We need a small radio-controlled tracked mover that hooks under a caravan or boat trailer's drawbar and shifts it around a yard. Our first customer is a caravan hire firm. Its units will be used by strangers on gravel and wet grass, dropped, left out in the rain and handed back dirty, and loose parts will get lost. We plan 1,500 a year.

It has to tow 1,500 kg up a 10 per cent slope (call it 1.8 kN at the coupling), carry 300 kg of nose weight and turn on the spot between parked vans. Speed with the load on should be at least 6 m/min, and never above 10 m/min. If power or signal goes it must stop and hold that slope by itself. We want half an hour of ordinary moving per charge and a full charge overnight. Electrics to IP65. The drawbar bracket already exists: it takes a round-nosed steel tongue 70 mm wide and 5 mm thick, about 300 mm above the ground, and an 8 mm pin 146 mm behind the nose keeps it in. For the van's locker it must stow within 460 mm long, 520 mm wide and 280 mm high. One person lifts it in, so aim for 22 kg.

We're a metalwork and assembly shop. Our plastic moulds are plain open-and-shut ones with no side actions, and one fitter builds each machine with hand tools, so avoid separate left and right tooling where you can.

# The design

**What the slope asks of two tracks**

1,500 kg on a 10 per cent slope needs 1,464 N, and 2 per cent rolling resistance adds 293 N: about 1,760 N at the tongue. I allow 220 N more for the mover's own weight and track drag. Each track then pulls 990 N at a 55 mm pitch radius, which is 54 N m per drive wheel.

Turning on the spot is easier. With 3,180 N on the ground, a friction of 0.7 and 266 mm between axles, the scrub moment is 0.7 × 3,180 × 0.266 / 4 = 148 N m. Over tracks 276 mm apart that is 540 N each, or 30 N m per wheel.

**Keeping the nose down**

The pull acts 296 mm up, so 1.8 kN tries to rear the mover with 533 N m. A tower in the middle fails even if I use the whole 460 mm length: 300 kg at 158 mm plus the mover's own weight gives about 500 N m, enough for 1,700 N.

I keep the length at 410 mm and set the tower 65 mm off centre. With the tower end uphill, the nose weight acts at 198 mm and gives 583 N m, about 610 with the machine's weight. The other way round it rears at about 770 N. The tower head therefore swivels, so the mover can turn round under the drawbar first.

**Where the motors go**

Each brake gearmotor is 102 mm long and 60 mm across. End to end in the centre body they need 204 mm where there is 108, and the machine would grow past 520 mm wide. One behind the other they fit, but then two turning shafts pass through walls that must be sealed. So each motor lies across its own track frame, and only cables cross the body wall.

The gearbox is rated at 35 N m, too little to drive a wheel directly. A 15:28 roller chain makes 33 N m at 16 A into about 58 N m after losses. Chain pull is 33 / 0.0229 = 1,440 N, twice the gearbox's 700 N radial limit, so a bearing beyond the small sprocket takes about two thirds of it. Free speed is 9,700 / 200 × 15/28 = 26 rpm, or 9 m/min. The spring-applied brake holds 0.2 × 200 × 28/15 = 75 N m at the wheel, against 41 N m from the slope.

**Tracks that stay on and still come off**

The belt is natural rubber cured round an aramid ply. A ridge 3 mm high runs inside it in a groove of the drums and takes the side force of a turn. To pass over the drum teeth it needs 2π × 3 = 18.8 mm of slack. An eccentric at each axle slides both its bars 5 mm inward, and the two axles together free 20 mm. The drive axle's eccentric sets the chain and the idler's then sets the track, both from outside. The eccentric is also the spacer that stops the clamp bolt crushing the hollow frame.

Each drum is two identical PA6 halves keyed to an aluminium hub on sealed bearings. Three acetal rollers a side press the lower run onto the ground. Their M6 bolts also hold the track frame to the body.

**A tower that folds**

A fixed tower stands 309 mm high over the pin's head, too tall for the locker, and a removable one gets lost. So the post hinges on an M12 bolt and folds 80 degrees to either side. Acetal bush flanges rub on the bracket's ears and keep it where it is put. The stainless foot slides under the deck's lips, and two hollow pins in double shear carry the pull: 900 N over 37 mm² is 24 MPa.

The hinge is the hard spot. 1.8 kN at 95 mm makes 171 N m, a couple of 2,670 N on ears 64 mm apart. With half the nose weight, one ear carries 4,140 N. If the bush sleeves take it all, the bolt sees 4,140 × 17 mm = 70 N m, which is 415 MPa. An A2-70 bolt yields at 450, so this one is class 10.9 (yield 900), with a zinc flake coat against rust. The same loads bend the bracket where the ear turns into its base: 900 N × 27 mm + 4,140 N × 8 mm is 57 N m, or 126 MPa in its 6 mm sheet. Sheet of 4 mm would see 270, above the 210 at which 304 stainless yields. The bolt is 110 mm long: with these ears, 100 would end inside the nut's locking ring.

**How the pieces are made**

- **Extrusions:** body and track frames are 6063, sawn and machined. Rails, T slots, screw ports and the hook that hangs the frame come with the profile; a folded box would need them welded on. The frame is symmetrical end to end, so one part serves both sides.
- **Mouldings:** end caps and side covers are ASA, wheel halves and chain guards PA6. All open straight, with draft. One cap fits both ends, and 12,000 wheel halves a year come from one shape.
- **Sheet:** axle bars and belt guides are stamped, at 6,000 to 12,000 of a kind. The tray, wheel sprockets, mounts and tower plates are laser-cut.
- **Turned parts:** axles, hubs, post, bushes and rollers. The hubs are then milled and tapped.

**Power, radio and leads**

The gearmotors, 14.8 V 5 Ah lithium pack, radio module, chain, bearings, socket and latching button are bought. Pack and boards ride on one sliding tray. The aluminium body would block the radio, so the aerial sits under a plastic disc over a 28 mm hole in the deck.

Each motor has two 2.5 mm² leads and a four-core lead for its brake and thermistor. They cross the 13 mm gap between body and frame through two slit grommets, fitted after the plugs have passed the 20 × 8 mm slots. Loops of slack let the tray come out before it is unplugged.

**Build and service order**

Gearmotor, endless chain and drive wheel are joined on a jig and slide into the frame as one. The foot goes into the deck, then each track section hooks onto the body, and rollers, bolts and belt follow. Tray, end caps, tower and side covers come last. To change a track, remove the side cover and outer guides, loosen the clamp bolts and turn the eccentrics in. To reach the battery, take off one end cap.

**Check against the brief**

- **1,500 kg up 10 per cent:** missed as an all-round figure. The drives give 58 N m (85 for short spells) against 54, with drag and losses still to be measured, but only with the tower end uphill and about 260 kg on the tongue; at 100 kg it rears near 750 N. Even at 300 kg the ground must give a friction of at least 0.56, which wet grass may not. At full pull the tower bracket sees 126 MPa of the 210 it can take; the hinge bolt and bushes are to be tested. A tilt sensor on the controller board cuts the drives when the mover starts rearing, at an angle still to be found by test. On a slope the trailer goes on pulling, so this also needs the parking brake link below. For the buyer: what slope is enough on wet grass, or with a light nose?
- **300 kg nose weight:** met; 1,470 N per ear puts at most 147 MPa in the hinge bolt, which yields at 900, and 26 in the bracket.
- **Turning on the spot:** met, 30 N m plus drag against 58.
- **Speed:** 9 m/min free at 14.4 V. A full pack at 16.8 V would reach 10.5, so the controller holds the motors to 14.4 V; this and the loaded speed of about 7, also on a nearly flat pack, are to be tested. Downhill the trailer can push the motors past their free speed, and there are no encoders; if a loaded run passes 10, the voltage limit must come down.
- **Holding the slope:** missed as an all-round figure. The brakes are enough, 75 N m against 41, but the mover stays down only with the tower end uphill and about 210 kg on the tongue. Even at 300 kg it slides if friction is below 0.47. The brakes close whenever current fails, and the controller drops them on a lost signal. Whenever they close, a spring must also apply the trailer's own parking brake, and the mover mustn't tow unlinked from it; the link has to be worked out, and so has what holds a light boat trailer that has no brake.
- **Half an hour:** 5 Ah at a 10 A mean gives 30 minutes with nothing spare. That mean is a guess, to be tested, and an ageing pack will fall short, so a larger one has to be worked out. At full pull, 32 A empties the pack in 9 minutes.
- **Overnight charge:** to be tested; about 5 hours at 1 A, from a separate 16.8 V charger that is not part of this design. The handset is separate too.
- **IP65:** to be tested. The body has gaskets and grommets and the gearmotors are sealed; the chain runs open and will need cleaning.
- **Bracket:** met; tongue 70 × 5 mm with its top at 296 mm, and an 8 mm pin 146 mm behind the nose.
- **Hard use and loose parts:** drops are to be tested. Loose parts are met: the linchpin comes right out, so a 120 mm wire ties its ring to a hole in the pin lug. The model shows the hole but not the slack wire. Rain is missed: the axles and circlips are only blackened and need a better coat. Mud and stones in the belts are to be tested.
- **Stowed size:** met, 410 × 460 mm and about 252 mm high folded, with the tongue left fore and aft.
- **22 kg:** missed. The parts add up to an estimated 24.7 kg, of which wheels, axles and rollers are 5.7 and the track frames, with their bars, eccentrics and clamp bolts, about 4.5. These must shed 2.7 kg and whatever the parking brake link and a larger pack add; where has to be worked out.
- **Tooling and labour:** tooling met, except for the tracks; the plastic moulds have no side actions, and frames, caps and covers have no handed versions. The rubber tracks, with lugs outside and a ridge inside, need a segmented mould and a core that comes apart; who makes them has to be settled. Hand tools alone are missed: bearings, bushes and clinch nuts need a press, and the wheel inserts a hot tip. These joints are made beforehand, on a press bench; it also takes the chain's jig, as the bearing beyond the small sprocket goes on after the chain.

**Open points**

None of these changes is in the model that follows.

- **Before release:** parking brake link, trailers without a brake, weight, pack size, the axles' coat, the track mould and the buyer's answer.

design.py (build123d, millimetres) builds the pieces and their assembly, and ends with product, the parts list, where each made piece names the folder of its shop programs. Its other words: bodies: what moves as one, the first standing still; joins: how the copies of a body hold; joints: a tree, each at 0 in the pose drawn; after: joints that move first; holds_by: the pair that keeps a setting, or hand, or load; flexible: thin and springy; stops: copies that meet at the end of a range; couples: gears, screws, belts and cables; rolls: how it runs on the floor; cables: drawn only; order: each copy with the way it comes from, and how far; show: about six seconds of the product at work; comes_out: pulls right out; along: threaded on before the wire is fixed; carries: the load of its use; yearly: how many are made in a year; spec: the ratings, loads, sizes and flows of such a product; drives: what moves each axis; tools: tool points with their payload. Part 1 of 3:

FILE: design.py
"""Camper Trolley a radio-controlled crawler that moves caravans of up to 1500 kg."""

import math

from build123d import *


# x runs along the travel, y across, z up. A _Y size is a distance from the centre plane.
NEAR = -1
SIDES = ENDS = (-1, 1)
UP = (Align.CENTER, Align.CENTER, Align.MIN)
DOWN = (Align.CENTER, Align.CENTER, Align.MAX)

# Track
AXLE_Z, TRACK_Y, TRACK_W = 72, 138, 140
RIB_PITCH, WHEEL_TEETH, SPAN_RIBS = 13.3, 26, 20
AXLE_X = SPAN_RIBS * RIB_PITCH / 2
RIBS = WHEEL_TEETH + 2 * SPAN_RIBS
RIB_R, RIB_ROOT, RIB_TIP = 52, 5, 3.8
RIDGE_R, RIDGE_ROOT, RIDGE_TOP, RIDGE_PLAY = 51.5, 28, 26, 0.5
BELT_IN_R, BELT_OUT_R = 54.5, 60
PLY_R, PLY_T, PLY_W = 55, 0.6, 137
LUG_ROOT, LUG_TIP, LUG_RIDGE = 14, 7, 1
LUG_GAPS, LUG_GAP_TOP, LUG_GAP_ROOT = (-25, 5, 35), 11, 5
LUG_BEVEL_W, LUG_BEVEL_H = 13, 4

# Wheels
WHEEL_R, WHEEL_HALF_W, WHEEL_Y, WHEEL_DRAFT = BELT_IN_R, 49, 148.5, 0.6
GROOVE_R, GROOVE_TOP, GROOVE_ROOT, TOOTH_ROUND = 51.8, 5.8, 4.2, 2
RIM_R, WHEEL_WALL, SPOKES, SPOKE_T, CLIP_ROOM = 48.2, 3, 20, 1.4, 1.3
FLUTE_R, FLUTE_TOP, FLUTE_ROOT, KEY_HOLLOW = 51.6, 5.2, 0.8, 2.2
RELIEF_R, RELIEF_W = RIDGE_R - 0.3, RIDGE_ROOT / 2 + RIDGE_PLAY
TIE_R, TIE_ANGLE, TIE_BORE, TIE_SEAT, TIE_BOSS_D = 39.5, 45, 7.4, 42, 11
INSERT_D, INSERT_L = 5, 8
HUB_D, HUB_L, HUB_BORE = 54, 134, 38
HUB_NOSE_D, FLANGE_D, FLANGE_PCD, FLANGE_HOLES, KEYWAY_W, KEYWAY_R = 50, 70, 60, 6, 8, 24
HUB_GROOVE_D, HUB_CLIP_T = 51, 2  # DIN 471 54
BEARING_BORE, BEARING_D, BEARING_W, BEARING_RING_D = 20, 42, 12, 27  # 6004-2RS
SEAT_D, JOURNAL_D = BEARING_D - 0.02, BEARING_BORE + 0.01  # N7 and k6
AXLE_L, AXLE_BODY_D, AXLE_GROOVE_D, AXLE_CLIP_T, SHIM_T = 153, 24, 19, 1.2, 1  # DIN 471 20
AXLE_BORE, AXLE_BORE_L = 14, 138

# Axle bars
BAR_L, BAR_H, BAR_T, BAR_NOSE, BAR_CORNER = 160, 43, 5, 32, 11
CLAMP_X, BAR_WINDOW_H = 59, 22
CAM_D, CAM_THROW, CAM_BORE, CAM_NECK_D, CAM_DOG_W, CAM_PLAY = 24, 5, 8.5, 13, 5, 0.2
CAM_WASHER_D, CAM_WASHER_T, CAM_FLATS = 19, 3, 17

# Track frame
FRAME_IN_Y, FRAME_OUT_Y, FRAME_Z0, FRAME_Z1 = 70, 206, 24, 122.5
FRAME_WALL, FRAME_IN_WALL, FRAME_BAND, FRAME_IN_BAND = 4, 5, 8, 6.5
FRAME_RIB, FRAME_RIB_W, FRAME_LINES, FRAME_TOP_BAND_Z, FRAME_LOW_BAND_Z = 3, 3.5, (37.5, 109), 108, 39
FRAME_TOP_X, FRAME_WAIST_X, FRAME_LOW_X, FRAME_STEP_Z = 87.5, 75.5, 82.5, 46.5
TUNNEL_Y, TUNNEL_Z, CHANNEL_DEPTH = 99, 47.5, 2
WEB_X, WEB_YS, WEB_ZS = 70, (FRAME_IN_Y + FRAME_IN_WALL, TUNNEL_Y - FRAME_WALL), (28, 35)
ROLLER_XS, ROLLER_D, ROLLER_L, SLEEVE_D, SLEEVE_BORE = (-60, 0, 60), 24, 98, 12, 7
ROLLER_BORE = SLEEVE_D + 0.2
ROLLER_Z = AXLE_Z - RIDGE_R + ROLLER_D / 2
SLEEVE_L = FRAME_OUT_Y - FRAME_BAND - TUNNEL_Y

# Belt guides
GUIDE_X, INNER_GUIDE_X, GUIDE_Z, GUIDE_PITCH = 74, 50, 114.5, 15
GUIDE_T, GUIDE_BEND_R, GUIDE_FOOT_W, GUIDE_FOOT_H, GUIDE_W, GUIDE_TOP = 1.5, 1.5, 27, 12, 18, 35.5
GUIDE_STEP_AT, GUIDE_STEP, GUIDE_STEP_ANGLE = 6, 3, 45
FLARE_FROM, FLARE_L, FLARE_ANGLE = 12, 5, 35

# Side cover
COVER_Y, COVER_R, COVER_WALL, COVER_RIM_H, COVER_H = 209.5, 53, 2.5, 8.5, 20.5
DOME_R, DOME_STEP, DOME_MID, LABEL_R, LABEL_DEPTH = 42, 1.5, (30, 16.9), 17, 1
COVER_SCREW, COVER_SEAT_H, COVER_CUP_D, COVER_RING_D, COVER_RING_H = 42, 5.5, 10.5, 15, 10.5
HOOD_W, HOOD_FROM, HOOD_H, COVER_LIP_R = 32, 39.5, 11.5, 54.5

# Chain drive, ISO 606 06B-1
CHAIN_PITCH, CHAIN_LINKS, CHAIN_ROLLER_D, CHAIN_PLATE_H, CHAIN_Y = 9.525, 50, 6.35, 8.2, 87
PINION_TEETH, SPROCKET_TEETH, SPROCKET_T, TOOTH_H, SEAT_R = 15, 28, 5, 2.6, 3.25
PINION_HUB_D, PINION_L, PINION_NOSE, SET_SCREW_AT = 32, 14, 1.5, 6
SHAFT_D, KEY_W, KEY_L, KEY_SUNK, PINION_KEYWAY_R = 20, 6, 14, 3.5, 12.8  # DIN 6885 keyways
TIP_D, TIP_BEARING_D, TIP_BEARING_W, TIP_RING_D = 15, 28, 7, 19.2  # 6902-2RS
GUARD_Y, GUARD_D, GUARD_L, GUARD_T, GUARD_BARB = 79, 100, 5.5, 1.8, 0.4
SUPPORT_T, HORN_H, HORN_FROM = 4, 96, 32
MOTOR_X, MOTOR_Z, MOUNT_Y, MOUNT_T, MOUNT_L, MOUNT_H = 0.75, 84, 95, 4, 92, 52
MOUNT_POST_X, MOUNT_POST_D = 37, 14
SUPPORT_Y = FRAME_IN_Y + FRAME_IN_WALL
MOUNT_POST_L = MOUNT_Y - SUPPORT_Y - SUPPORT_T
GEARBOX_D, GEARBOX_L, PILOT_D, GEARBOX_PCD, MOTOR_D, MOTOR_L, BRAKE_D, BRAKE_L = 60, 42, 35, 50, 58, 46, 46, 14
OUTLET_R, OUTLET_ANGLE, OUTLET_Z = 33, 45, 74

# Centre chassis
BODY_X, BODY_Y, BODY_Z0, BODY_WALL = 155, 57, 24, 3
DECK_Z, DECK_T, DECK_Y, LIP_Z, LIP_FLAT_Y, FOOT_SLOT_Y = 166, 5, 42, 178.5, 51.5, 53.5
WING_Z, WING_MID, WING_TIP = 151, (76, 171.2), (96, 156)
WING_GROOVE_YS, WING_GROOVE_W, WING_GROOVE_DEPTH = (70, 74.5, 79, 83.5, 87.5, 91.5), 1.6, 0.6
RAIL_Y, RAIL_LIP, SLOT_MOUTH, SLOT_H = 67, 3, 6.6, 11
HOOK_Z, HOOK_T, HOOK_GRIP, CHIN_WALL_Y = 102, 4, 3.5, 49
PORT_Y, PORT_ZS, PORT_D, PORT_BOSS_R, PORT_OPENING = 52, (46, 160), 3.3, 5.8, 64
DISC_X, DISC_D, DISC_T, DISC_HOLE_D = 67, 35, 1.5, 28
LEAD_X, LEAD_Z, LEAD_D, LEAD_PITCH = 24, 113.5, 3.4, 5
LEAD_SLOT, GROMMET_SQUEEZE, GROMMET_LIP = (20, 8), 0.3, 1.5  # passes an XT30 or XH plug
STRIP_L, STRIP_W, STRIP_T, TIP_ROOM = 150, 10, 6, 4

# End cap; x is measured from the end of the chassis
CAP_Y, CAP_Z0, CAP_CHIN_Y, CAP_CHIN_Z, CAP_PROUD, CAP_WALL, CAP_FACE_T, CAP_DRAFT = 57.5, 23.5, 53, 39, 0.8, 3, 2.5, 1
CAP_DEPTH, CAP_APEX_Z, CAP_BROW_R, CAP_CHIN_R = 38, 100, 156, 112
CAP_FACET = ((17, 60, 177), (30, 60, 150), (10, 97, 150))
RECESS_Y, RECESS_LOW_Z, RECESS_SIDE_Z, PANEL_LOW, PANEL_LEAN, LEDGE_FOOT = 41, 91, 99, (31, 103), 11.3, (39, 87)
BRIDGE_X, BRIDGE_Z, DRAINS, DRAIN_W, DRAIN_H = 10, 175.5, 5, 14, 4.2
SHIELD_R, SHIELD_TIP_Z, CAP_LINES = 12.5, 124, (49, 66, 84)
SCALLOP_Z, SCALLOP_H, SCALLOP_Y, CAP_SEAT_X, CAP_CUP_DS = 126, 22, 50, 4.8, (8.4, 12)
GASKET_T, GASKET_GAP, GASKET_W, GASKET_STOP_D = 2, 1.6, 4, 7
PANEL_W, PANEL_H, PANEL_T, PANEL_FROM, SOCKET_AT, SOCKET_HOLE_D = 78, 57, 1, 2, (21, 20), 8.2
TETHER_RING_D, TETHER_T, TETHER_W, TETHER_DROP, TETHER_BOW, TETHER_PLUG_D, TETHER_TAB = 16, 1, 3, 18, 2, 8, 5
SOCKET_BORE, PLUG_TIGHT, PLUG_L = 5.7, 0.5, 4.5  # for a 5.5 x 2.1 barrel plug

# Electrics
TRAY_Z, TRAY_T, TRAY_L, TRAY_W, TRAY_RIB = 72, 2, 312.4, 107, 3
BATTERY, BATTERY_X, PAD_T, PAD_GAP, PAD_L = (145, 50, 35), -40, 3, 2, 60
STRAP_T, STRAP_R, STRAP_FLANGE_Y, STRAP_SCREW_Y, STRAP_TAB_W, STRAP_TAB_H = 1.5, 1.5, 45, 38, 30, 13
BOARD_T, STANDOFF_L, BOARD_HOLE_INSET = 1.6, 8, 4.5
CONTROLLER, CONTROLLER_X, CHARGER, CHARGER_X = (200, 100), -45, (44, 56), 122
RADIO_AT, RADIO_PIN_PITCH, FUSE_AT = (48, -3.81), 2.54, (-83, 14)
BATTERY_PLUG, MOTOR_PLUG, BRAKE_PLUG, BUTTON_PLUG, LINK_PLUG = (-93, 0), (-20, 44), (28, 44), (93, -24), (93, 24)  # on the controller
INLET_PLUG, OUTLET_PLUG = (2, 21), (-17, 0)  # on the charger
AERIAL_D, AERIAL_T = 20, 0.8
BOARD_Z = TRAY_Z + STANDOFF_L

# Tower
TOWER_X, HINGE_Z, PLATE_Z, FOLD = -65, 201, 296, 80
FOOT_L, FOOT_W, FOOT_T, LOCK_Y, LOCK_PROUD = 86, 106, 5, 47.5, 0.5
LOCK_HEAD_D, LOCK_D, LOCK_SUNK, LOCK_THREAD_L, LOCK_BOSS = 8, 6.5, 3, 10, (9, 12)
EAR_GAP, EAR_T, EAR_BEND_R, EAR_W, EAR_R, EAR_SHOULDER, HINGE_D = 58, 6, 5, 76, 18, 13, 12
CUP_D, CUP_L, CUP_ROUND = 25, 9, 4
BUSH_FLANGE_D, BUSH_FLANGE_T, BUSH_D, BUSH_L, CROSS_D = 38, 7, 20, 14, 26
HINGE_BORE, BUSH_TIGHT, CROSS_TIGHT = HINGE_D + 0.2, 0.1, 0.05
CROSS_L = EAR_GAP - 2 * BUSH_FLANGE_T
TUBE_D, TUBE_BORE, TUBE_Z0, KEEPER_Z, KEEPERS = 54, 42, 225, 233.5, 3
POST_D, POST_END_R = 43.8, 22.5
SPIGOT_D, SPIGOT_Z = TUBE_BORE - 0.4, TUBE_Z0 - 1 - HINGE_Z
POST_BORE, POST_GROOVE_D, POST_GROOVE_W, THRUST_T = 30, 36, 7, 1.5
PLATE_T, PLATE_W, PLATE_NOSE, PLATE_NOSE_R, PLATE_TAPER_X, PLATE_BACK, PLATE_HOLE_D = 5, 70, 92, 27, -29, 42, 9
PIN_X, PIN_D, TAIL_R, LUG_Z, LUG_T, LUG_W, LUG_BACK = 54, 8, 15, 274.5, 4, 44, 40
WIRE_HOLE_AT, WIRE_HOLE_D = (34, 17), 4
PIN_L, PIN_HEAD_D, PIN_HEAD_H, RING_R, RING_WIRE, RING_EYE_Z, RING_TURN, RING_LEAN = 48, 14, 13, 24.5, 2.5, 8, -18, 6.3
TUBE_L = PLATE_Z - PLATE_T - TUBE_Z0
POST_TOP = PLATE_Z - PLATE_T - THRUST_T - HINGE_Z

M3_CLEAR, M4_CLEAR, M5_CLEAR, M6_CLEAR, M6_WASHER_T = 3.2, 4.5, 5.5, 6.6, 1.6


def polar(radius, degrees, centre=(0, 0)):
    return centre[0] + radius * math.cos(math.radians(degrees)), centre[1] + radius * math.sin(math.radians(degrees))


def tangent(point, centre, radius, hand):
    """Where a line from the point touches the circle."""
    dx, dy = point[0] - centre[0], point[1] - centre[1]
    return polar(radius, math.degrees(math.atan2(dy, dx) + hand * math.acos(radius / math.hypot(dx, dy))), centre)


def turned(*points):
    """A half section in the XZ plane, from (radius, z) corners."""
    with BuildSketch(Plane.XZ) as section:
        Polygon(*points, align=None)
    return section.sketch


def ring(outer, bore, length, lead=0.0, z=0.0):
    """The half section of a bush, with all four edges broken by lead."""
    a, b, top = bore / 2, outer / 2, z + length
    if not lead:
        return turned((a, z), (b, z), (b, top), (a, top))
    return turned((a + lead, z), (b - lead, z), (b, z + lead), (b, top - lead), (b - lead, top), (a + lead, top), (a, top - lead), (a, z + lead))


# ---------------------------------------------------------------- track section


def along_belt(rib, radius):
    """A place on the loop, counted in rib pitches from the +x end, with its y pointing outward."""
    s = (rib + WHEEL_TEETH / 4) % RIBS
    half = s >= RIBS / 2
    s -= half * RIBS / 2
    if s <= WHEEL_TEETH / 2:
        angle = s * 360 / WHEEL_TEETH - 90
        place = Location(polar(radius, angle, (AXLE_X, 0)), angle - 90)
    else:
        place = Location((AXLE_X - (s - WHEEL_TEETH / 2) * RIB_PITCH, radius))
    return Rot(0, 0, 180 * half) * place


def lug_row(hand):
    """Four tapered lugs on a low ridge; the gaps of one hand are those of the other, mirrored."""
    high, edge, sunk = AXLE_Z - BELT_OUT_R, TRACK_W / 2, 1.5
    root = LUG_ROOT + (LUG_ROOT - LUG_TIP) * sunk / high
    with BuildPart() as row:
        with BuildSketch():
            Polygon((-root / 2, -sunk), (root / 2, -sunk), (LUG_TIP / 2, high), (-LUG_TIP / 2, high), align=None)
        extrude(amount=edge, both=True)
        with BuildSketch(Plane.ZY):
            with Locations(*[(hand * gap, high) for gap in LUG_GAPS]):
                Polygon((-LUG_GAP_TOP / 2, 0), (-LUG_GAP_ROOT / 2, LUG_RIDGE - high), (LUG_GAP_ROOT / 2, LUG_RIDGE - high), (LUG_GAP_TOP / 2, 0), align=None)
            Polygon((edge - LUG_BEVEL_W, high), (edge, high - LUG_BEVEL_H), (edge, high), align=None)
            Polygon((-edge, high), (-edge, high - LUG_BEVEL_H), (LUG_BEVEL_W - edge, high), align=None)
        extrude(amount=LUG_ROOT, both=True, mode=Mode.SUBTRACT)
    return row.part


def belt_bore():
    """What the belt encloses: the loop, less its ribs."""
    with BuildSketch() as bore:
        SlotCenterToCenter(2 * AXLE_X, 2 * BELT_IN_R)
        with Locations(*[along_belt(k, RIB_R) for k in range(RIBS)]):
            Polygon((-RIB_TIP / 2, 0), (RIB_TIP / 2, 0), (RIB_ROOT / 2, BELT_IN_R - RIB_R), (-RIB_ROOT / 2, BELT_IN_R - RIB_R), align=None, mode=Mode.SUBTRACT)
            with Locations((0, BELT_IN_R - RIB_R)):
                Rectangle(RIB_ROOT, 1, mode=Mode.SUBTRACT)
    return bore.sketch


RIDGE_AT = WHEEL_Y - TRACK_Y


def belt_ridge():
    """Runs all round inside the belt: the drums guide it by its flanks in a turn, and the rollers run on its top. With both eccentrics turned in, it slides over the drums' teeth"""
    root = BELT_IN_R + 0.2
    with BuildPart() as ridge:
        with BuildSketch(Plane.YZ.offset(AXLE_X)) as end:
            with Locations((0, RIDGE_AT)):
                Polygon((RIDGE_R, -RIDGE_TOP / 2), (root, -RIDGE_ROOT / 2), (root, RIDGE_ROOT / 2), (RIDGE_R, RIDGE_TOP / 2), align=None)
        revolve(axis=Axis((AXLE_X, 0, 0), (0, 0, -1)), revolution_arc=180)
        extrude(end.sketch, amount=-2 * AXLE_X)
        add(Rot(0, 0, 180) * ridge.part)
    return ridge.part


def make_cord_ply():
    """Lies on the pitch line and carries the belt's pull; its cords are drawn as one layer"""
    with BuildPart() as ply:
        with BuildSketch(Plane.XY.offset(-TRACK_W / 2)):  # one edge stands on the mould's platen
            SlotCenterToCenter(2 * AXLE_X, 2 * (PLY_R + PLY_T))
            SlotCenterToCenter(2 * AXLE_X, 2 * PLY_R, mode=Mode.SUBTRACT)
        extrude(amount=PLY_W)
    return ply.part


def make_track():
    """Rubber belt, cured round its cord ply, with a row of lugs to every two ribs; +z is its outer edge."""
    rows, bore, ridge, ply = (lug_row(1), lug_row(-1)), belt_bore(), belt_ridge(), make_cord_ply()
    first = -8  # the odd row count leaves two like rows side by side, here on the lower run
    with BuildPart() as track:
        with BuildSketch():
            SlotCenterToCenter(2 * AXLE_X, 2 * BELT_OUT_R)
            add(bore, mode=Mode.SUBTRACT)
        extrude(amount=TRACK_W / 2, both=True)
        add(ridge)
        add([along_belt(2 * k, BELT_OUT_R) * rows[k % 2] for k in range(first, first + RIBS // 2)])
        add(ply, mode=Mode.SUBTRACT)
    return track.part


def wheel_room():
    """The hollow of a wheel half, between its sleeve and its rim."""
    depth, lean = WHEEL_HALF_W - WHEEL_WALL, math.tan(math.radians(WHEEL_DRAFT))
    sleeve = HUB_D / 2 + WHEEL_WALL - 0.2
    section = turned((sleeve, 0), (RIM_R, 0), (RIM_R - depth * lean, depth), (sleeve + depth * lean, depth))
    with BuildPart() as room:
        revolve(section, Axis.Z)
        with BuildSketch():  # hollows behind the keys
            with PolarLocations(sleeve, 2):
                Polygon((-KEY_HOLLOW, 1.2), (-KEY_HOLLOW, -1.2), (1, -KEYWAY_W / 2), (1, KEYWAY_W / 2), align=None)
        extrude(amount=depth, taper=WHEEL_DRAFT)
    return room.part


def wheel_bore(stock=0.0):
    """Broached to size, so that it and both keys bear on the hub all along"""
    with BuildSketch() as bore:
        Circle(HUB_D / 2 + 0.05 - stock)
        with PolarLocations(KEYWAY_R + 0.2 - stock, 2):
            Rectangle(HUB_D / 2, KEYWAY_W - 0.1 + 2 * stock, align=(Align.MIN, Align.CENTER), mode=Mode.SUBTRACT)
    return bore.sketch


def make_wheel_half():
    """Two of these, open sides together, make a toothed drum with a groove for the belt's ridge. z = 0 is the joint."""
    lean, floor = math.tan(math.radians(WHEEL_DRAFT)), WHEEL_HALF_W - WHEEL_WALL
    room, bore = wheel_room(), wheel_bore()
    ties, nuts = (PolarLocations(TIE_R, 2, start).locations for start in (-TIE_ANGLE, TIE_ANGLE))
    with BuildPart() as half:
        with BuildSketch(Plane.XY.offset(WHEEL_HALF_W)) as teeth:
            Circle(WHEEL_R)
            with PolarLocations(GROOVE_R, WHEEL_TEETH):
                Polygon((0, -GROOVE_ROOT / 2), (WHEEL_R - GROOVE_R, -GROOVE_TOP / 2), (WHEEL_R - GROOVE_R, GROOVE_TOP / 2), (0, GROOVE_ROOT / 2), align=None, mode=Mode.SUBTRACT)
            fillet([v for v in teeth.vertices() if math.hypot(v.X, v.Y) > WHEEL_R - 0.1], TOOTH_ROUND)
        extrude(amount=RELIEF_W - WHEEL_HALF_W, taper=WHEEL_DRAFT)
        with BuildSketch(Plane.XY.offset(RELIEF_W)):  # a flute in each tooth, up to the end wall, keeps the rim even
            with PolarLocations(FLUTE_R, WHEEL_TEETH, 180 / WHEEL_TEETH):
                Polygon((0, -FLUTE_ROOT / 2), (WHEEL_R + 1 - FLUTE_R, -FLUTE_TOP / 2), (WHEEL_R + 1 - FLUTE_R, FLUTE_TOP / 2), (0, FLUTE_ROOT / 2), align=None)
        extrude(amount=floor - RELIEF_W, taper=WHEEL_DRAFT, mode=Mode.SUBTRACT)
        Cone(RELIEF_R - RELIEF_W * lean, RELIEF_R, RELIEF_W, align=UP)
        add(room, mode=Mode.SUBTRACT)
        with BuildSketch(Plane.XY.offset(floor)):
            with PolarLocations((HUB_D / 2 + RIM_R + 2) / 2, SPOKES, TIE_ANGLE):
                Rectangle(RIM_R - HUB_D / 2, SPOKE_T + 2 * floor * lean)
        extrude(amount=CLIP_ROOM - floor, taper=WHEEL_DRAFT)
        with Locations(*ties):  # the bosses of the two halves meet at the joint
            Cone(TIE_BOSS_D / 2 - 0.4, TIE_BOSS_D / 2 + 0.2, floor, align=UP)
            Cone(M4_CLEAR / 2 + 0.45, M4_CLEAR / 2, TIE_SEAT - WHEEL_WALL, align=UP, mode=Mode.SUBTRACT)
        with Locations(*nuts):
            Cone(TIE_BOSS_D / 2 - 0.8, TIE_BOSS_D / 2 - 0.3, floor, align=UP)
            Cylinder(INSERT_D / 2, INSERT_L, align=UP, mode=Mode.SUBTRACT)
            Cone(INSERT_D / 2 - 0.05, INSERT_D / 2 - 0.55, floor, align=UP, mode=Mode.SUBTRACT)
        with Locations(*ties), Locations((0, 0, TIE_SEAT)):
            Cone(TIE_BORE / 2, TIE_BORE / 2 + 0.15, WHEEL_HALF_W - TIE_SEAT, align=UP, mode=Mode.SUBTRACT)
            Cylinder(M4_CLEAR / 2, WHEEL_WALL, align=DOWN, mode=Mode.SUBTRACT)
        with Locations(*nuts), Locations((0, 0, WHEEL_HALF_W)):
            Cylinder(TIE_BOSS_D / 2, 0.4, align=DOWN, mode=Mode.SUBTRACT)
        Cylinder(HUB_D / 2 + WHEEL_WALL, CLIP_ROOM, align=UP, mode=Mode.SUBTRACT)  # the hub's circlip lies between the halves
        extrude(bore, amount=WHEEL_HALF_W, mode=Mode.SUBTRACT)
    return half.part


FLANGE_ZS = (CHAIN_Y + SPROCKET_T / 2 - TRACK_Y, RIDGE_AT - WHEEL_HALF_W)
FLANGE_SCREWS = [polar(FLANGE_PCD / 2, (k + 0.5) * 360 / FLANGE_HOLES) for k in range(FLANGE_HOLES)]
HUB_GROOVE_Z, HUB_GROOVE_W = RIDGE_AT - HUB_CLIP_T / 2, HUB_CLIP_T + 0.1
SNAP_Z, SNAP_W, SNAP_D = GUARD_Y - GUARD_L - TRACK_Y - 0.2, 2, HUB_NOSE_D - 2 * GUARD_BARB - 0.3


def make_hub():
    """Tube with a bearing seat in each end, a flange that the sprocket is bolted to, two keyways, and grooves for the drum's circlip and the guard."""
    end, seat, r, nose, c = HUB_L / 2, HUB_L / 2 - BEARING_W, HUB_D / 2, HUB_NOSE_D / 2, 0.5
    low, high = FLANGE_ZS
    section = turned((HUB_BORE / 2, -seat), (SEAT_D / 2, -seat), (SEAT_D / 2, c - end), (SEAT_D / 2 + c, -end), (nose - c, -end), (nose, c - end),
                     (nose, low), (FLANGE_D / 2, low), (FLANGE_D / 2, high), (r, high),
                     (r, end - c), (r - c, end), (SEAT_D / 2 + c, end), (SEAT_D / 2, end - c), (SEAT_D / 2, seat), (HUB_BORE / 2, seat))
    grooves = ring(FLANGE_D, HUB_GROOVE_D, HUB_GROOVE_W, z=HUB_GROOVE_Z), ring(FLANGE_D, SNAP_D, SNAP_W, z=SNAP_Z)
    with BuildPart() as hub:
        revolve(section, Axis.Z)
        for groove in grooves:
            revolve(groove, Axis.Z, mode=Mode.SUBTRACT)
        with PolarLocations(KEYWAY_R, 2):
            Box(FLANGE_D, KEYWAY_W, HUB_L, align=(Align.MIN, Align.CENTER, Align.CENTER), mode=Mode.SUBTRACT)
        with Locations(*[(x, y, low) for x, y in FLANGE_SCREWS]):
            Cylinder(2.5, high - low, align=UP, mode=Mode.SUBTRACT)
    return hub.part


AXLE_GROOVE_Z = FRAME_OUT_Y + BAR_T + 0.3 - TRACK_Y


def make_axle():
    """Fixed axle; the journals take 6004 bearings and DIN 471 circlips. It is drilled light from its inner end."""
    end, shoulder, r, c = AXLE_L / 2, HUB_L / 2 - BEARING_W, JOURNAL_D / 2, 0.5
    half = [(AXLE_BODY_D / 2, shoulder), (r, shoulder), (r, AXLE_GROOVE_Z), (AXLE_GROOVE_D / 2, AXLE_GROOVE_Z), (AXLE_GROOVE_D / 2, AXLE_GROOVE_Z + AXLE_CLIP_T + 0.1),
            (r, AXLE_GROOVE_Z + AXLE_CLIP_T + 0.1), (r, end - c), (r - c, end), (0, end)]
    section = turned(*[(x, -z) for x, z in half[::-1]], *half)
    with BuildPart() as axle:
        revolve(section, Axis.Z)
        with Locations((0, 0, -end)):
            Cylinder(AXLE_BORE / 2, AXLE_BORE_L, align=UP, mode=Mode.SUBTRACT)
    return axle.part


CLAMP_AT = (CLAMP_X - AXLE_X, 0)


def bar_outline():
    """The origin is the axle."""
    with BuildSketch() as outline:
        with Locations((BAR_NOSE - BAR_L / 2, 0)):
            Rectangle(BAR_L, BAR_H)
        chamfer(outline.vertices().group_by(Axis.X)[-1], BAR_CORNER)
        fillet(outline.vertices(), 2.5)
        Circle(BEARING_BORE / 2 + 0.15, mode=Mode.SUBTRACT)
    return outline.sketch


def make_axle_bar():
    """The outer bar; the neck of the eccentric turns in it."""
    outline = bar_outline()
    with BuildPart() as bar:
        with BuildSketch():
            add(outline)
            with Locations(CLAMP_AT):
                Circle(CAM_NECK_D / 2, mode=Mode.SUBTRACT)
        extrude(amount=BAR_T)
    return bar.part


def make_inner_bar():
    """Tapped for the clamp bolt, so that it is moved and clamped from outside; a window on each side of the bolt saves weight"""
    outline, land = bar_outline(), CAM_D / 2 + CAM_THROW + 1
    spans = (CLAMP_AT[0] + land, -land), (BAR_NOSE - BAR_L + 8, CLAMP_AT[0] - land)
    with BuildPart() as bar:
        with BuildSketch():
            add(outline)
            with Locations(CLAMP_AT):
                Circle(4, mode=Mode.SUBTRACT)
            for a, b in spans:
                with Locations(((a + b) / 2, 0)):
                    RectangleRounded(b - a, BAR_WINDOW_H, 5, mode=Mode.SUBTRACT)
        extrude(amount=BAR_T)
    return bar.part


CAM_L, CAM_NECK_L, CAM_TOP = FRAME_OUT_Y - FRAME_IN_Y - 0.3, BAR_T - 0.3, BAR_T + CAM_WASHER_T - 0.3  # just short: the bolt draws the bars to the frame's walls, and then pinches the eccentric, which is its spacer


def cam_section():
    with BuildSketch() as section:
        with Locations((0, CAM_THROW)):
            Circle(CAM_D / 2 - 0.15)
        Circle(CAM_BORE / 2, mode=Mode.SUBTRACT)
    return section.sketch


def make_eccentric():
    """Lies round the clamp bolt, in an upright slot of each frame wall: a quarter turn either way slides both bars of an axle by its throw"""
    section, neck = cam_section(), ring(CAM_NECK_D - CAM_PLAY, CAM_BORE, CAM_TOP)
    with BuildPart() as eccentric:
        extrude(section, amount=-CAM_L)
        revolve(neck, Axis.Z)
        with Locations((0, 0, CAM_NECK_L)), PolarLocations(CAM_DOG_W / 2, 2):  # leaves two dogs
            Box(CAM_NECK_D, CAM_D, CAM_WASHER_T, align=(Align.MIN, Align.CENTER, Align.MIN), mode=Mode.SUBTRACT)
    return eccentric.part


def make_cam_washer():
    """The clamp bolt's washer; a spanner on its flats turns the eccentric by the two dogs"""
    with BuildPart() as washer:
        with BuildSketch():
            Circle(CAM_WASHER_D / 2)
            Rectangle(CAM_FLATS, 2 * CAM_WASHER_D, mode=Mode.INTERSECT)
            Circle(CAM_BORE / 2, mode=Mode.SUBTRACT)
            RectangleRounded(CAM_DOG_W + CAM_PLAY, CAM_NECK_D + CAM_PLAY, 0.5, mode=Mode.SUBTRACT)
        extrude(amount=CAM_WASHER_T)
    return washer.part


def frame_section():
    """The extrusion: a box round the drive, a tunnel for the rollers, a channel for the belt's ridge, ribs for the bars and a hook for the chassis."""
    yi, yo, z0, z1, w = FRAME_IN_Y, FRAME_OUT_Y, FRAME_Z0, FRAME_Z1, FRAME_WALL
    bar_edge, barb, channel = BAR_H / 2 + 0.2, RAIL_Y - RAIL_LIP - 0.2, RIDGE_ROOT + 4
    arm = HOOK_Z - HOOK_GRIP - 0.3
    with BuildSketch() as section:
        Polygon((RAIL_Y, z0), (TUNNEL_Y, z0), (TUNNEL_Y, TUNNEL_Z), (yo - w, TUNNEL_Z), (yo - w, FRAME_LOW_BAND_Z + w), (yo - FRAME_BAND, FRAME_LOW_BAND_Z), (yo - FRAME_BAND, z0),
                (yo, z0), (yo, z1), (yi, z1), (yi, FRAME_LOW_BAND_Z + FRAME_RIB), (RAIL_Y, FRAME_LOW_BAND_Z), align=None)
        with Locations((WEB_YS[0], z0)):  # the web under the chain lies in line with the long bolts, whose preload it carries
            Rectangle(WEB_YS[1] - WEB_YS[0], WEB_ZS[0] - z0, align=(Align.MIN, Align.MIN), mode=Mode.SUBTRACT)
        Polygon((WEB_YS[0], WEB_ZS[1]), (WEB_YS[1], WEB_ZS[1]), (TUNNEL_Y - w, TUNNEL_Z + w), (yo - w, TUNNEL_Z + w), (yo - w, FRAME_TOP_BAND_Z), (yo - FRAME_BAND, FRAME_TOP_BAND_Z + w / 2),
                (yo - FRAME_BAND, z1 - w), (yi + FRAME_IN_BAND, z1 - w), (yi + FRAME_IN_BAND, FRAME_TOP_BAND_Z), (yi + FRAME_IN_WALL, FRAME_TOP_BAND_Z - w), align=None, mode=Mode.SUBTRACT)
        with Locations((WHEEL_Y, z1)):
            Rectangle(channel + 2 * w, CHANNEL_DEPTH + w, align=(Align.CENTER, Align.MAX))
            Rectangle(channel, CHANNEL_DEPTH, align=(Align.CENTER, Align.MAX), mode=Mode.SUBTRACT)
        with Locations(*[(y, AXLE_Z + s * (bar_edge + FRAME_RIB_W / 2)) for y in (yi - FRAME_RIB / 2, yo + FRAME_RIB / 2) for s in SIDES]):
            Rectangle(FRAME_RIB, FRAME_RIB_W)
        Polygon((yi, AXLE_Z + bar_edge), (yi, HOOK_Z + HOOK_T), (RAIL_Y, HOOK_Z + HOOK_T), (RAIL_Y, arm), (barb, arm), (barb, HOOK_Z - 1), (barb - 1, HOOK_Z),
                (barb - HOOK_T, HOOK_Z), (barb - HOOK_T, AXLE_Z + bar_edge), align=None)
        with Locations(*[(yo, z) for z in FRAME_LINES]):
            Rectangle(0.7, 0.7, rotation=45, mode=Mode.SUBTRACT)
    return section.sketch


def lead_slot(grow=0.0):
    with BuildSketch() as slot:
        SlotOverall(*(size + 2 * grow for size in LEAD_SLOT))
    return slot.sketch


def guide_screws(x):
    return [(e * x + s * GUIDE_PITCH / 2, GUIDE_Z) for e in ENDS for s in SIDES]


COVER_SCREWS = [(e * COVER_SCREW, AXLE_Z + s * COVER_SCREW) for e in ENDS for s in SIDES]
CAM_SLOTS = [(e * CLAMP_X, AXLE_Z + CAM_THROW / 2) for e in ENDS]
MOUNT_POSTS = [(e * MOUNT_POST_X, MOTOR_Z) for e in ENDS]
LEADS = [(e * LEAD_X, LEAD_Z) for e in ENDS]
M6_SINK_D = 13.5


def make_track_frame():
    """Drawn in place on the +y side; it is symmetric end to end, so it serves both sides."""
    section, slot, pocket = frame_section(), lead_slot(), lead_slot(GROMMET_LIP)
    outer = Plane((0, FRAME_OUT_Y, 0), x_dir=(-1, 0, 0), z_dir=(0, 1, 0))
    inner = Plane((0, FRAME_IN_Y, 0), x_dir=(1, 0, 0), z_dir=(0, -1, 0))
    with BuildPart() as frame:
        with BuildSketch(Plane.YZ):
            add(section)
        extrude(amount=FRAME_TOP_X, both=True)
        with BuildSketch(Plane.XZ):  # room for the wheels
            Polygon((FRAME_LOW_X, 0), (AXLE_X, 0), (AXLE_X, FRAME_TOP_BAND_Z), (FRAME_WAIST_X, FRAME_TOP_BAND_Z), (FRAME_WAIST_X, FRAME_STEP_Z), (FRAME_LOW_X, FRAME_STEP_Z), align=None)
            mirror(about=Plane.YZ)
        extrude(amount=-2 * FRAME_OUT_Y, mode=Mode.SUBTRACT)
        with Locations(*[(e * (WEB_X + FRAME_TOP_X) / 2, WEB_YS[0], WEB_ZS[0]) for e in ENDS]):  # room for the chain's lower run
            Box(FRAME_TOP_X - WEB_X, WEB_YS[1] - WEB_YS[0], WEB_ZS[1] - WEB_ZS[0], align=(Align.CENTER, Align.MIN, Align.MIN), mode=Mode.SUBTRACT)
        with Locations(outer):
            with Locations(*COVER_SCREWS, *guide_screws(GUIDE_X)):
                Cylinder(2, FRAME_BAND, align=DOWN, mode=Mode.SUBTRACT)
            with Locations(*[(x, ROLLER_Z) for x in ROLLER_XS]):
                Cylinder(M6_CLEAR / 2, FRAME_OUT_Y, align=DOWN, mode=Mode.SUBTRACT)
        with BuildSketch(outer, inner):  # behind the bars
            with Locations(*CAM_SLOTS):
                SlotCenterToCenter(CAM_THROW, CAM_D, rotation=90)
        extrude(amount=-FRAME_IN_WALL, mode=Mode.SUBTRACT)
        for shape, depth in ((slot, FRAME_IN_BAND), (pocket, FRAME_IN_BAND - BODY_WALL)):  # the pocket leaves a wall like the chassis', for the same grommet
            with BuildSketch(inner):
                with Locations(*LEADS):
                    add(shape)
            extrude(amount=-depth, mode=Mode.SUBTRACT)
        with Locations(inner):
            with Locations(*guide_screws(INNER_GUIDE_X)):
                Cylinder(2, FRAME_IN_BAND, align=DOWN, mode=Mode.SUBTRACT)
            with Locations(*MOUNT_POSTS):
                Cylinder(M6_CLEAR / 2, FRAME_IN_WALL, align=DOWN, mode=Mode.SUBTRACT)
                Cone(M6_CLEAR / 2, M6_SINK_D / 2, (M6_SINK_D - M6_CLEAR) / 2, align=DOWN, mode=Mode.SUBTRACT)
    return frame.part


def make_roller():
    """Its middle runs on the belt's ridge; its ends stand just clear of the ribs."""
    section = ring(ROLLER_D, ROLLER_BORE, ROLLER_L, 0.5, -ROLLER_L / 2)
    with BuildPart() as roller:
        revolve(section, Axis.Z)
    return roller.part


def make_roller_sleeve():
    """The roller's journal; it also keeps the frame's walls apart under the long bolt."""
    r, bore, end = SLEEVE_D / 2, SLEEVE_BORE / 2, SLEEVE_L / 2
    section = turned((bore, -end), (r - 0.3, -end), (r, 0.3 - end), (r, end - 0.3), (r - 0.3, end), (bore, end))
    with BuildPart() as sleeve:
        revolve(section, Axis.Z)
    return sleeve.part


def make_nut_strip():
    """Lies in the chassis' T slot and takes the three long bolts of a track frame."""
    with BuildPart() as strip:
        Box(STRIP_L, STRIP_W, STRIP_T, align=DOWN)
        with Locations(*[(x, 0) for x in ROLLER_XS]):
            Hole(3)
    return strip.part


def bent_strip(start, thickness, radius, moves):
    """The section of a bent sheet: its middle line starts along +x and runs through (straight, angle) moves."""
    (x, y), heading, mid, left, right = start, 0, radius + thickness / 2, [], []
    with BuildSketch() as section:
        with BuildLine():
            for straight, angle in moves:
                a, b = (x, y), polar(straight, heading, (x, y))
                hand = math.copysign(1, angle)
                centre = polar(mid, heading + 90 * hand, b)
                for side, corners in ((1, left), (-1, right)):
                    edge = [polar(side * thickness / 2, heading + 90, p) for p in (a, b)]
                    corners += edge
                    Line(*edge)
                    if angle:
                        ThreePointArc(*[polar(mid - hand * side * thickness / 2, heading - 90 * hand + angle * f, centre) for f in (0, 0.5, 1)])
                x, y = polar(mid, heading - 90 * hand + angle, centre)
                heading += angle
            Line(left[0], right[0])
            Line(left[-1], right[-1])
        make_face()
    return section.sketch


GUIDE_MID_R = GUIDE_BEND_R + GUIDE_T / 2
GUIDE_RAMP = (GUIDE_STEP - 2 * GUIDE_MID_R * (1 - math.cos(math.radians(GUIDE_STEP_ANGLE)))) / math.sin(math.radians(GUIDE_STEP_ANGLE))
GUIDE_BLADE_AT = GUIDE_STEP_AT + 2 * GUIDE_MID_R * math.sin(math.radians(GUIDE_STEP_ANGLE)) + GUIDE_RAMP * math.cos(math.radians(GUIDE_STEP_ANGLE))


def make_belt_guide():
    """A foot, a joggle round the belt's edge, and a blade with a lead-in flare at each side."""
    stem = bent_strip((0, GUIDE_T / 2), GUIDE_T, GUIDE_BEND_R, [(GUIDE_STEP_AT, GUIDE_STEP_ANGLE), (GUIDE_RAMP, -GUIDE_STEP_ANGLE), (GUIDE_TOP - GUIDE_BLADE_AT, 0)])
    flare = bent_strip((0, GUIDE_STEP + GUIDE_T / 2), GUIDE_T, GUIDE_BEND_R, [(GUIDE_W / 2 + 0.5, FLARE_ANGLE), (FLARE_L, 0)])
    with BuildPart() as guide:
        with BuildSketch(Plane.YZ):
            add(stem)
        extrude(amount=GUIDE_W / 2, both=True)
        with BuildSketch(Plane.XZ.offset(-FLARE_FROM)):
            add(flare)
            mirror(about=Plane.YZ)
        extrude(amount=FLARE_FROM - GUIDE_TOP)
        with BuildSketch():
            with Locations((0, -0.5)):
                RectangleRounded(GUIDE_FOOT_W, GUIDE_FOOT_H, 1)
        extrude(amount=GUIDE_T)
        with GridLocations(GUIDE_PITCH, 0, 2, 1):
            Hole(M4_CLEAR / 2)
    return guide.part


def cover_body(wall):
    """The cover's outside (wall 0) or the room under it: one half section carried round the oval."""
    rim, r = COVER_RIM_H - wall, COVER_R - wall
    edge, dome = 1.5 - wall / 2.5, DOME_R - wall * 0.7
    crown, floor = COVER_H - wall, COVER_H - LABEL_DEPTH - wall
    with BuildSketch() as section:
        with BuildLine():
            Polyline((LABEL_R + 1.5, crown), (LABEL_R + 0.5, crown), (LABEL_R - 0.7, floor), (0, floor), (0, 0), (r, 0), (r - 0.5, rim - edge))
            RadiusArc((r - 0.5, rim - edge), (r - 0.5 - edge, rim), -edge * 1.1)
            Polyline((r - 0.5 - edge, rim), (dome + 0.4, rim), (dome, rim + DOME_STEP + wall * 0.2))
            ThreePointArc((dome, rim + DOME_STEP + wall * 0.2), (DOME_MID[0] - wall * 0.4, DOME_MID[1] - wall * 0.9), (LABEL_R + 1.5, crown))
        make_face()
    with BuildPart() as body:
        with BuildSketch(Plane.YZ.offset(AXLE_X)) as end:
            add(section.sketch)
        revolve(axis=Axis((AXLE_X, 0, 0), (0, 0, -1)), revolution_arc=180)
        extrude(end.sketch, amount=-2 * AXLE_X)
        add(Rot(0, 0, 180) * body.part)
        with BuildSketch():  # hoods over the feet of the guides
            with GridLocations(2 * GUIDE_X, 0, 2, 1), Locations((0, (HOOD_FROM + COVER_R + 0.5) / 2)):
                RectangleRounded(HOOD_W - 2 * wall, COVER_R + 0.5 - HOOD_FROM - 2 * wall, 2 - wall / 2.5)
        extrude(amount=HOOD_H - wall, taper=2)
        if wall:  # the guides come out here
            with BuildSketch():
                with GridLocations(2 * GUIDE_X, 0, 2, 1), Locations((0, COVER_R)):
                    Rectangle(GUIDE_W + 6, 8)
            extrude(amount=3, taper=5)
    return body.part


def make_side_cover():
    """z = 0 is the edge of the skirt; four bosses reach on to the frame."""
    outside, room = cover_body(0), cover_body(COVER_WALL)
    reach, cup = COVER_Y - FRAME_OUT_Y, COVER_SEAT_H - COVER_WALL
    boss = turned((0, -reach), (4.2, -reach), (4.4, cup), (4.4, COVER_RIM_H - 2), (COVER_RING_D / 2 + 0.1, COVER_RIM_H - 2), (COVER_RING_D / 2 - 0.4, COVER_RING_H - 0.6), (COVER_RING_D / 2 - 1, COVER_RING_H), (0, COVER_RING_H))
    with BuildPart() as boss_body:
        revolve(boss, Axis.Z)
    with BuildPart() as hollow:
        add(room)
        with Locations((0, 0, cup)), GridLocations(2 * COVER_SCREW, 2 * COVER_SCREW, 2, 2):
            Cone(COVER_RING_D / 2 + 0.1, COVER_RING_D / 2 + 0.7, COVER_H, align=UP, mode=Mode.SUBTRACT)
    with BuildPart() as cover:
        add(outside)
        with BuildSketch():  # dirt lip under the upper run of the belt
            with Locations((0, COVER_LIP_R)):
                RectangleRounded(2 * AXLE_X - 6, 3.5, 1, align=(Align.CENTER, Align.MAX))
        extrude(amount=2)
        add(hollow.part, mode=Mode.SUBTRACT)
        with GridLocations(2 * COVER_SCREW, 2 * COVER_SCREW, 2, 2):
            add(boss_body.part)
            with Locations((0, 0, COVER_SEAT_H)):
                Cone(COVER_CUP_D / 2 - 0.4, COVER_CUP_D / 2 + 0.4, COVER_H - COVER_SEAT_H, align=UP, mode=Mode.SUBTRACT)
                Cylinder(M4_CLEAR / 2, COVER_SEAT_H + reach, align=DOWN, mode=Mode.SUBTRACT)
    return cover.part


# ---------------------------------------------------------------- chain drive


def pitch_radius(teeth):
    return CHAIN_PITCH / 2 / math.sin(math.pi / teeth)


def tip_angle(teeth):
    """Half the mouth of a tooth gap, at the tip circle."""
    r = pitch_radius(teeth)
    tip, flank = r + TOOTH_H, CHAIN_PITCH - SEAT_R
    return 360 / teeth - math.degrees(math.acos((r * r + tip * tip - flank * flank) / (2 * r * tip)))


def sprocket_teeth(teeth):
    """A roller seat at -x and at every pitch from there; each flank is an arc about the next roller."""
    r, step = pitch_radius(teeth), 360 / teeth
    tip, flank = r + TOOTH_H, CHAIN_PITCH - SEAT_R
    mouth = tip_angle(teeth)
    with BuildSketch() as outline:
        with BuildLine():
            for k in range(teeth):
                a = 180 + k * step
                left, right = (polar(SEAT_R, a + s * (90 + step / 2), polar(r, a)) for s in (-1, 1))
                RadiusArc(polar(tip, a - mouth), left, -flank)
                ThreePointArc(left, polar(r - SEAT_R, a), right)
                RadiusArc(right, polar(tip, a + mouth), -flank)
                RadiusArc(polar(tip, a + mouth), polar(tip, a + step - mouth), -tip)
        make_face()
    return outline.sketch


def make_wheel_sprocket():
    """Centred on the hub's nose and bolted to its flange."""
    teeth = sprocket_teeth(SPROCKET_TEETH)
    with BuildPart() as sprocket:
        with BuildSketch():
            add(teeth)
            Circle(HUB_NOSE_D / 2 + 0.1, mode=Mode.SUBTRACT)
            with Locations(*FLANGE_SCREWS):
                Circle(M5_CLEAR / 2, mode=Mode.SUBTRACT)
        extrude(amount=SPROCKET_T / 2, both=True)
    return sprocket.part


def make_chain_guard():
    """Closes the inner end of a drive wheel against fingers and stones; its bead snaps into a groove of the hub."""
    bore, face = HUB_NOSE_D / 2 + 0.2, GUARD_L - GUARD_T
    section = turned((bore + 0.1, 0), (bore + 2.5, 0), (bore + 2.6, face - 0.6), (bore + 3.2, face), (GUARD_D / 2 - 0.03, face), (GUARD_D / 2, GUARD_L),
                     (HUB_NOSE_D / 2 - GUARD_BARB, GUARD_L), (HUB_NOSE_D / 2 - GUARD_BARB, GUARD_L - 1), (bore, GUARD_L - 2.2))
    with BuildPart() as guard:
        revolve(section, Axis.Z)
    return guard.part


def from_drive_axle(x, z):
    return x + AXLE_X, z - AXLE_Z


MOTOR_AT, TIP_SEAT_D = from_drive_axle(MOTOR_X, MOTOR_Z), TIP_BEARING_D - 0.02  # N7


def make_bearing_plate():
    """Holds the bearing beyond the motor's sprocket, which takes two thirds of the chain's pull; it finds its place on the shaft before it is clamped to the frame's wall.
    Its horns close the corners between frame and chain guard against fingers. The origin is the drive axle."""
    waist = 2 * (FRAME_TOP_BAND_Z - AXLE_Z - 0.3)
    tongue = waist - 2 * FRAME_WALL
    steps = ((AXLE_X - FRAME_TOP_X - 0.5, HORN_H), (AXLE_X - FRAME_WAIST_X - 0.5, waist), (AXLE_X - MOUNT_POST_X, tongue))
    with BuildPart() as plate:
        with BuildSketch() as outline:
            with Locations((HORN_FROM, 0)):
                for reach, high in steps:
                    Rectangle(reach - HORN_FROM, high, align=(Align.MIN, Align.CENTER))
            with Locations((AXLE_X, MOTOR_AT[1])):
                Rectangle(MOUNT_L, tongue - 2 * MOTOR_AT[1])
            Circle(GUARD_D / 2 + CAM_THROW + 0.5, mode=Mode.SUBTRACT)
            fillet(outline.vertices(), 1)
            with Locations(MOTOR_AT):
                Circle(TIP_SEAT_D / 2, mode=Mode.SUBTRACT)
            with Locations(from_drive_axle(*CAM_SLOTS[0])):
                SlotCenterToCenter(CAM_THROW, CAM_D + 2, rotation=90, mode=Mode.SUBTRACT)
            with Locations(*[from_drive_axle(*post) for post in MOUNT_POSTS]):
                Circle(M6_CLEAR / 2, mode=Mode.SUBTRACT)
        extrude(amount=SUPPORT_T / 2, both=True)
    return plate.part


PINION_Z = -SPROCKET_T / 2 - PINION_NOSE


def make_motor_sprocket():
    """z = 0 is the middle of the teeth. Two keys drive it, and a set screw in its boss keeps it against the shaft's shoulder."""
    teeth, hub = sprocket_teeth(PINION_TEETH), ring(PINION_HUB_D, SHAFT_D, PINION_L, 0.5, PINION_Z)
    with BuildPart() as sprocket:
        with BuildSketch():
            add(teeth)
            Circle(SHAFT_D / 2, mode=Mode.SUBTRACT)
        extrude(amount=SPROCKET_T / 2, both=True)
        revolve(hub, Axis.Z)
        Box(2 * PINION_KEYWAY_R, KEY_W, 2 * PINION_L, mode=Mode.SUBTRACT)
        with Locations(Plane.ZX), Locations((SET_SCREW_AT, 0)):
            Cylinder(2.5, PINION_HUB_D, align=UP, mode=Mode.SUBTRACT)
    return sprocket.part


def chain_pins():
    """The pins, from the drive axle, round the wheel's sprocket first; and the angle of a seat of the motor's."""
    big, small, motor = pitch_radius(SPROCKET_TEETH), pitch_radius(PINION_TEETH), MOTOR_AT
    way, wrap = math.degrees(math.atan2(motor[1], motor[0])), math.degrees(math.acos((big - small) / math.hypot(*motor)))
    on_big = [180 + k * 360 / SPROCKET_TEETH for k in range(-SPROCKET_TEETH // 2, SPROCKET_TEETH // 2)]
    on_big = [polar(big, a) for a in on_big if way + wrap <= a <= 360 + way - wrap]
    leave, meet = polar(big, way - wrap), polar(small, way - wrap, motor)
    links = (math.dist(on_big[-1], leave) + math.dist(leave, meet)) / CHAIN_PITCH
    seat = way - wrap + (math.ceil(links) - links) * 360 / PINION_TEETH
    on_small = [polar(small, a, motor) for a in (seat + k * 360 / PINION_TEETH for k in range(PINION_TEETH)) if a <= way + wrap]
    run = lambda a, b, n: [(a[0] + (b[0] - a[0]) * k / n, a[1] + (b[1] - a[1]) * k / n) for k in range(1, n)]
    pins = on_big + run(on_big[-1], on_small[0], math.ceil(links)) + on_small
    return pins + run(on_small[-1], on_big[0], CHAIN_LINKS - len(pins) + 1), seat


def make_chain():
    pins, _ = chain_pins()
    links = [Location(((a[0] + b[0]) / 2, (a[1] + b[1]) / 2), math.degrees(math.atan2(b[1] - a[1], b[0] - a[0]))) for a, b in zip(pins, pins[1:] + pins[:1])]
    inside, inner_plate, outer_plate, over_pins = 5.72 / 2, 1.35, 1.1, 13.5
    with BuildPart() as chain:
        for start, z, thick in ((0, inside, inner_plate), (1, inside + inner_plate, outer_plate)):
            with BuildSketch(Plane.XY.offset(z), Plane.XY.offset(-z - thick)):
                with Locations(*links[start::2]):
                    SlotCenterToCenter(CHAIN_PITCH, CHAIN_PLATE_H - start * 0.2)
            extrude(amount=thick)
        with Locations(*pins):
            Cylinder(CHAIN_ROLLER_D / 2, 2 * inside)
            Cylinder(1.64, over_pins)
    return chain.part


M5_SINK_D = 11.2
GEARBOX_SCREWS = [polar(GEARBOX_PCD / 2, 45 + 90 * k) for k in range(4)]
MOUNT_HOLES = [(x - MOTOR_X, 0) for x, _ in MOUNT_POSTS]

def make_motor_mount():
    """The origin is the gearbox's axis; z = 0 faces the chain."""
    with BuildPart() as mount:
        with BuildSketch():
            with Locations((-MOTOR_X, 0)):
                RectangleRounded(MOUNT_L, MOUNT_H, 8)
            Circle(PILOT_D / 2 + 0.1, mode=Mode.SUBTRACT)
            with Locations(*MOUNT_HOLES):
                Circle(M6_CLEAR / 2, mode=Mode.SUBTRACT)
            with Locations(*GEARBOX_SCREWS):
                Circle(M5_CLEAR / 2, mode=Mode.SUBTRACT)
        extrude(amount=MOUNT_T)
        with Locations(*GEARBOX_SCREWS):
            Cone(M5_SINK_D / 2, M5_CLEAR / 2, (M5_SINK_D - M5_CLEAR) / 2, align=UP, mode=Mode.SUBTRACT)
        with Locations(*[(x, y, MOUNT_T) for x, y in MOUNT_HOLES]):  # the cones take the chain's pull
            Cone(M6_CLEAR / 2, M6_SINK_D / 2, (M6_SINK_D - M6_CLEAR) / 2, align=DOWN, mode=Mode.SUBTRACT)
    return mount.part


def make_mount_post():
    section = turned((3, 0), (MOUNT_POST_D / 2 - 0.5, 0), (MOUNT_POST_D / 2, 0.5), (MOUNT_POST_D / 2, MOUNT_POST_L - 0.5), (MOUNT_POST_D / 2 - 0.5, MOUNT_POST_L), (3, MOUNT_POST_L))
    with BuildPart() as post:
        revolve(section, Axis.Z)
    return post.part


GEARBOX_Y = MOUNT_Y + MOUNT_T
KEY_Y = CHAIN_Y + PINION_Z + PINION_L / 2
TIP_Y = CHAIN_Y + PINION_Z - 0.5  # the shoulder that the outer bearing stands against


def make_gearmotor():
    """Case of the bought unit: planetary gearbox, brushed motor and spring-applied brake, with the potted outlet of its three leads. z = 0 is the mounting face."""
    r, m, b, back = GEARBOX_D / 2, MOTOR_D / 2, BRAKE_D / 2, GEARBOX_L + MOTOR_L
    case = turned((12.5, -1.5), (PILOT_D / 2 - 0.5, -1.5), (PILOT_D / 2, -1), (PILOT_D / 2, 0), (r - 0.5, 0), (r, 0.5), (r, 11), (r - 0.5, 11.5), (r, 12), (r, GEARBOX_L - 6), (r - 0.5, GEARBOX_L - 5.5), (r, GEARBOX_L - 5),
                  (r, GEARBOX_L - 0.5), (r - 0.5, GEARBOX_L), (m, GEARBOX_L), (m, back - 1), (m - 1, back), (b, back), (b, back + BRAKE_L - 1), (b - 1, back + BRAKE_L), (0, back + BRAKE_L), (0, 14.1), (12.5, 14.1))
    with BuildPart() as unit:
        revolve(case, Axis.Z)
        with Locations(*GEARBOX_SCREWS):
            Cylinder(2.5, 10, align=UP, mode=Mode.SUBTRACT)
        with BuildSketch(Plane.XY.offset(OUTLET_Z)):
            with PolarLocations(OUTLET_R - 2, 1, OUTLET_ANGLE):
                RectangleRounded(10, 3 * LEAD_PITCH + 1, 2)
        extrude(amount=12)
    return unit.part


def make_gearmotor_shaft():
    """Output of the bought unit, with two DIN 6885 keyways and a k5 journal at its tip."""
    r, tip, shoulder, step = SHAFT_D / 2 - 0.02, TIP_D / 2 + 0.005, KEY_Y + PINION_L / 2 - GEARBOX_Y, TIP_Y - GEARBOX_Y
    end = step - TIP_BEARING_W
    section = turned((0, end), (tip - 0.4, end), (tip, end + 0.4), (tip, step), (r - 0.5, step), (r, step + 0.5), (r, shoulder), (12.47, shoulder), (12.47, 14), (0, 14))
    with BuildPart() as shaft:
        revolve(section, Axis.Z)
        with Locations((0, 0, shoulder)), PolarLocations(SHAFT_D / 2 - KEY_SUNK, 2):
            Box(KEY_W, KEY_W, KEY_L, align=(Align.MIN, Align.CENTER, Align.MAX), mode=Mode.SUBTRACT)
    return shaft.part


def make_key():
    with BuildPart() as key:
        with Locations((SHAFT_D / 2 - KEY_SUNK, 0)):
            Box(KEY_W, KEY_W, KEY_L, align=(Align.MIN, Align.CENTER, Align.CENTER))
    return key.part


# ---------------------------------------------------------------- centre body

PORTS = [(s * PORT_Y, z) for z in PORT_ZS for s in SIDES]
ROOM_Y, ROOM_Z0, ROOM_Z1 = BODY_Y - BODY_WALL, BODY_Z0 + BODY_WALL, DECK_Z - DECK_T
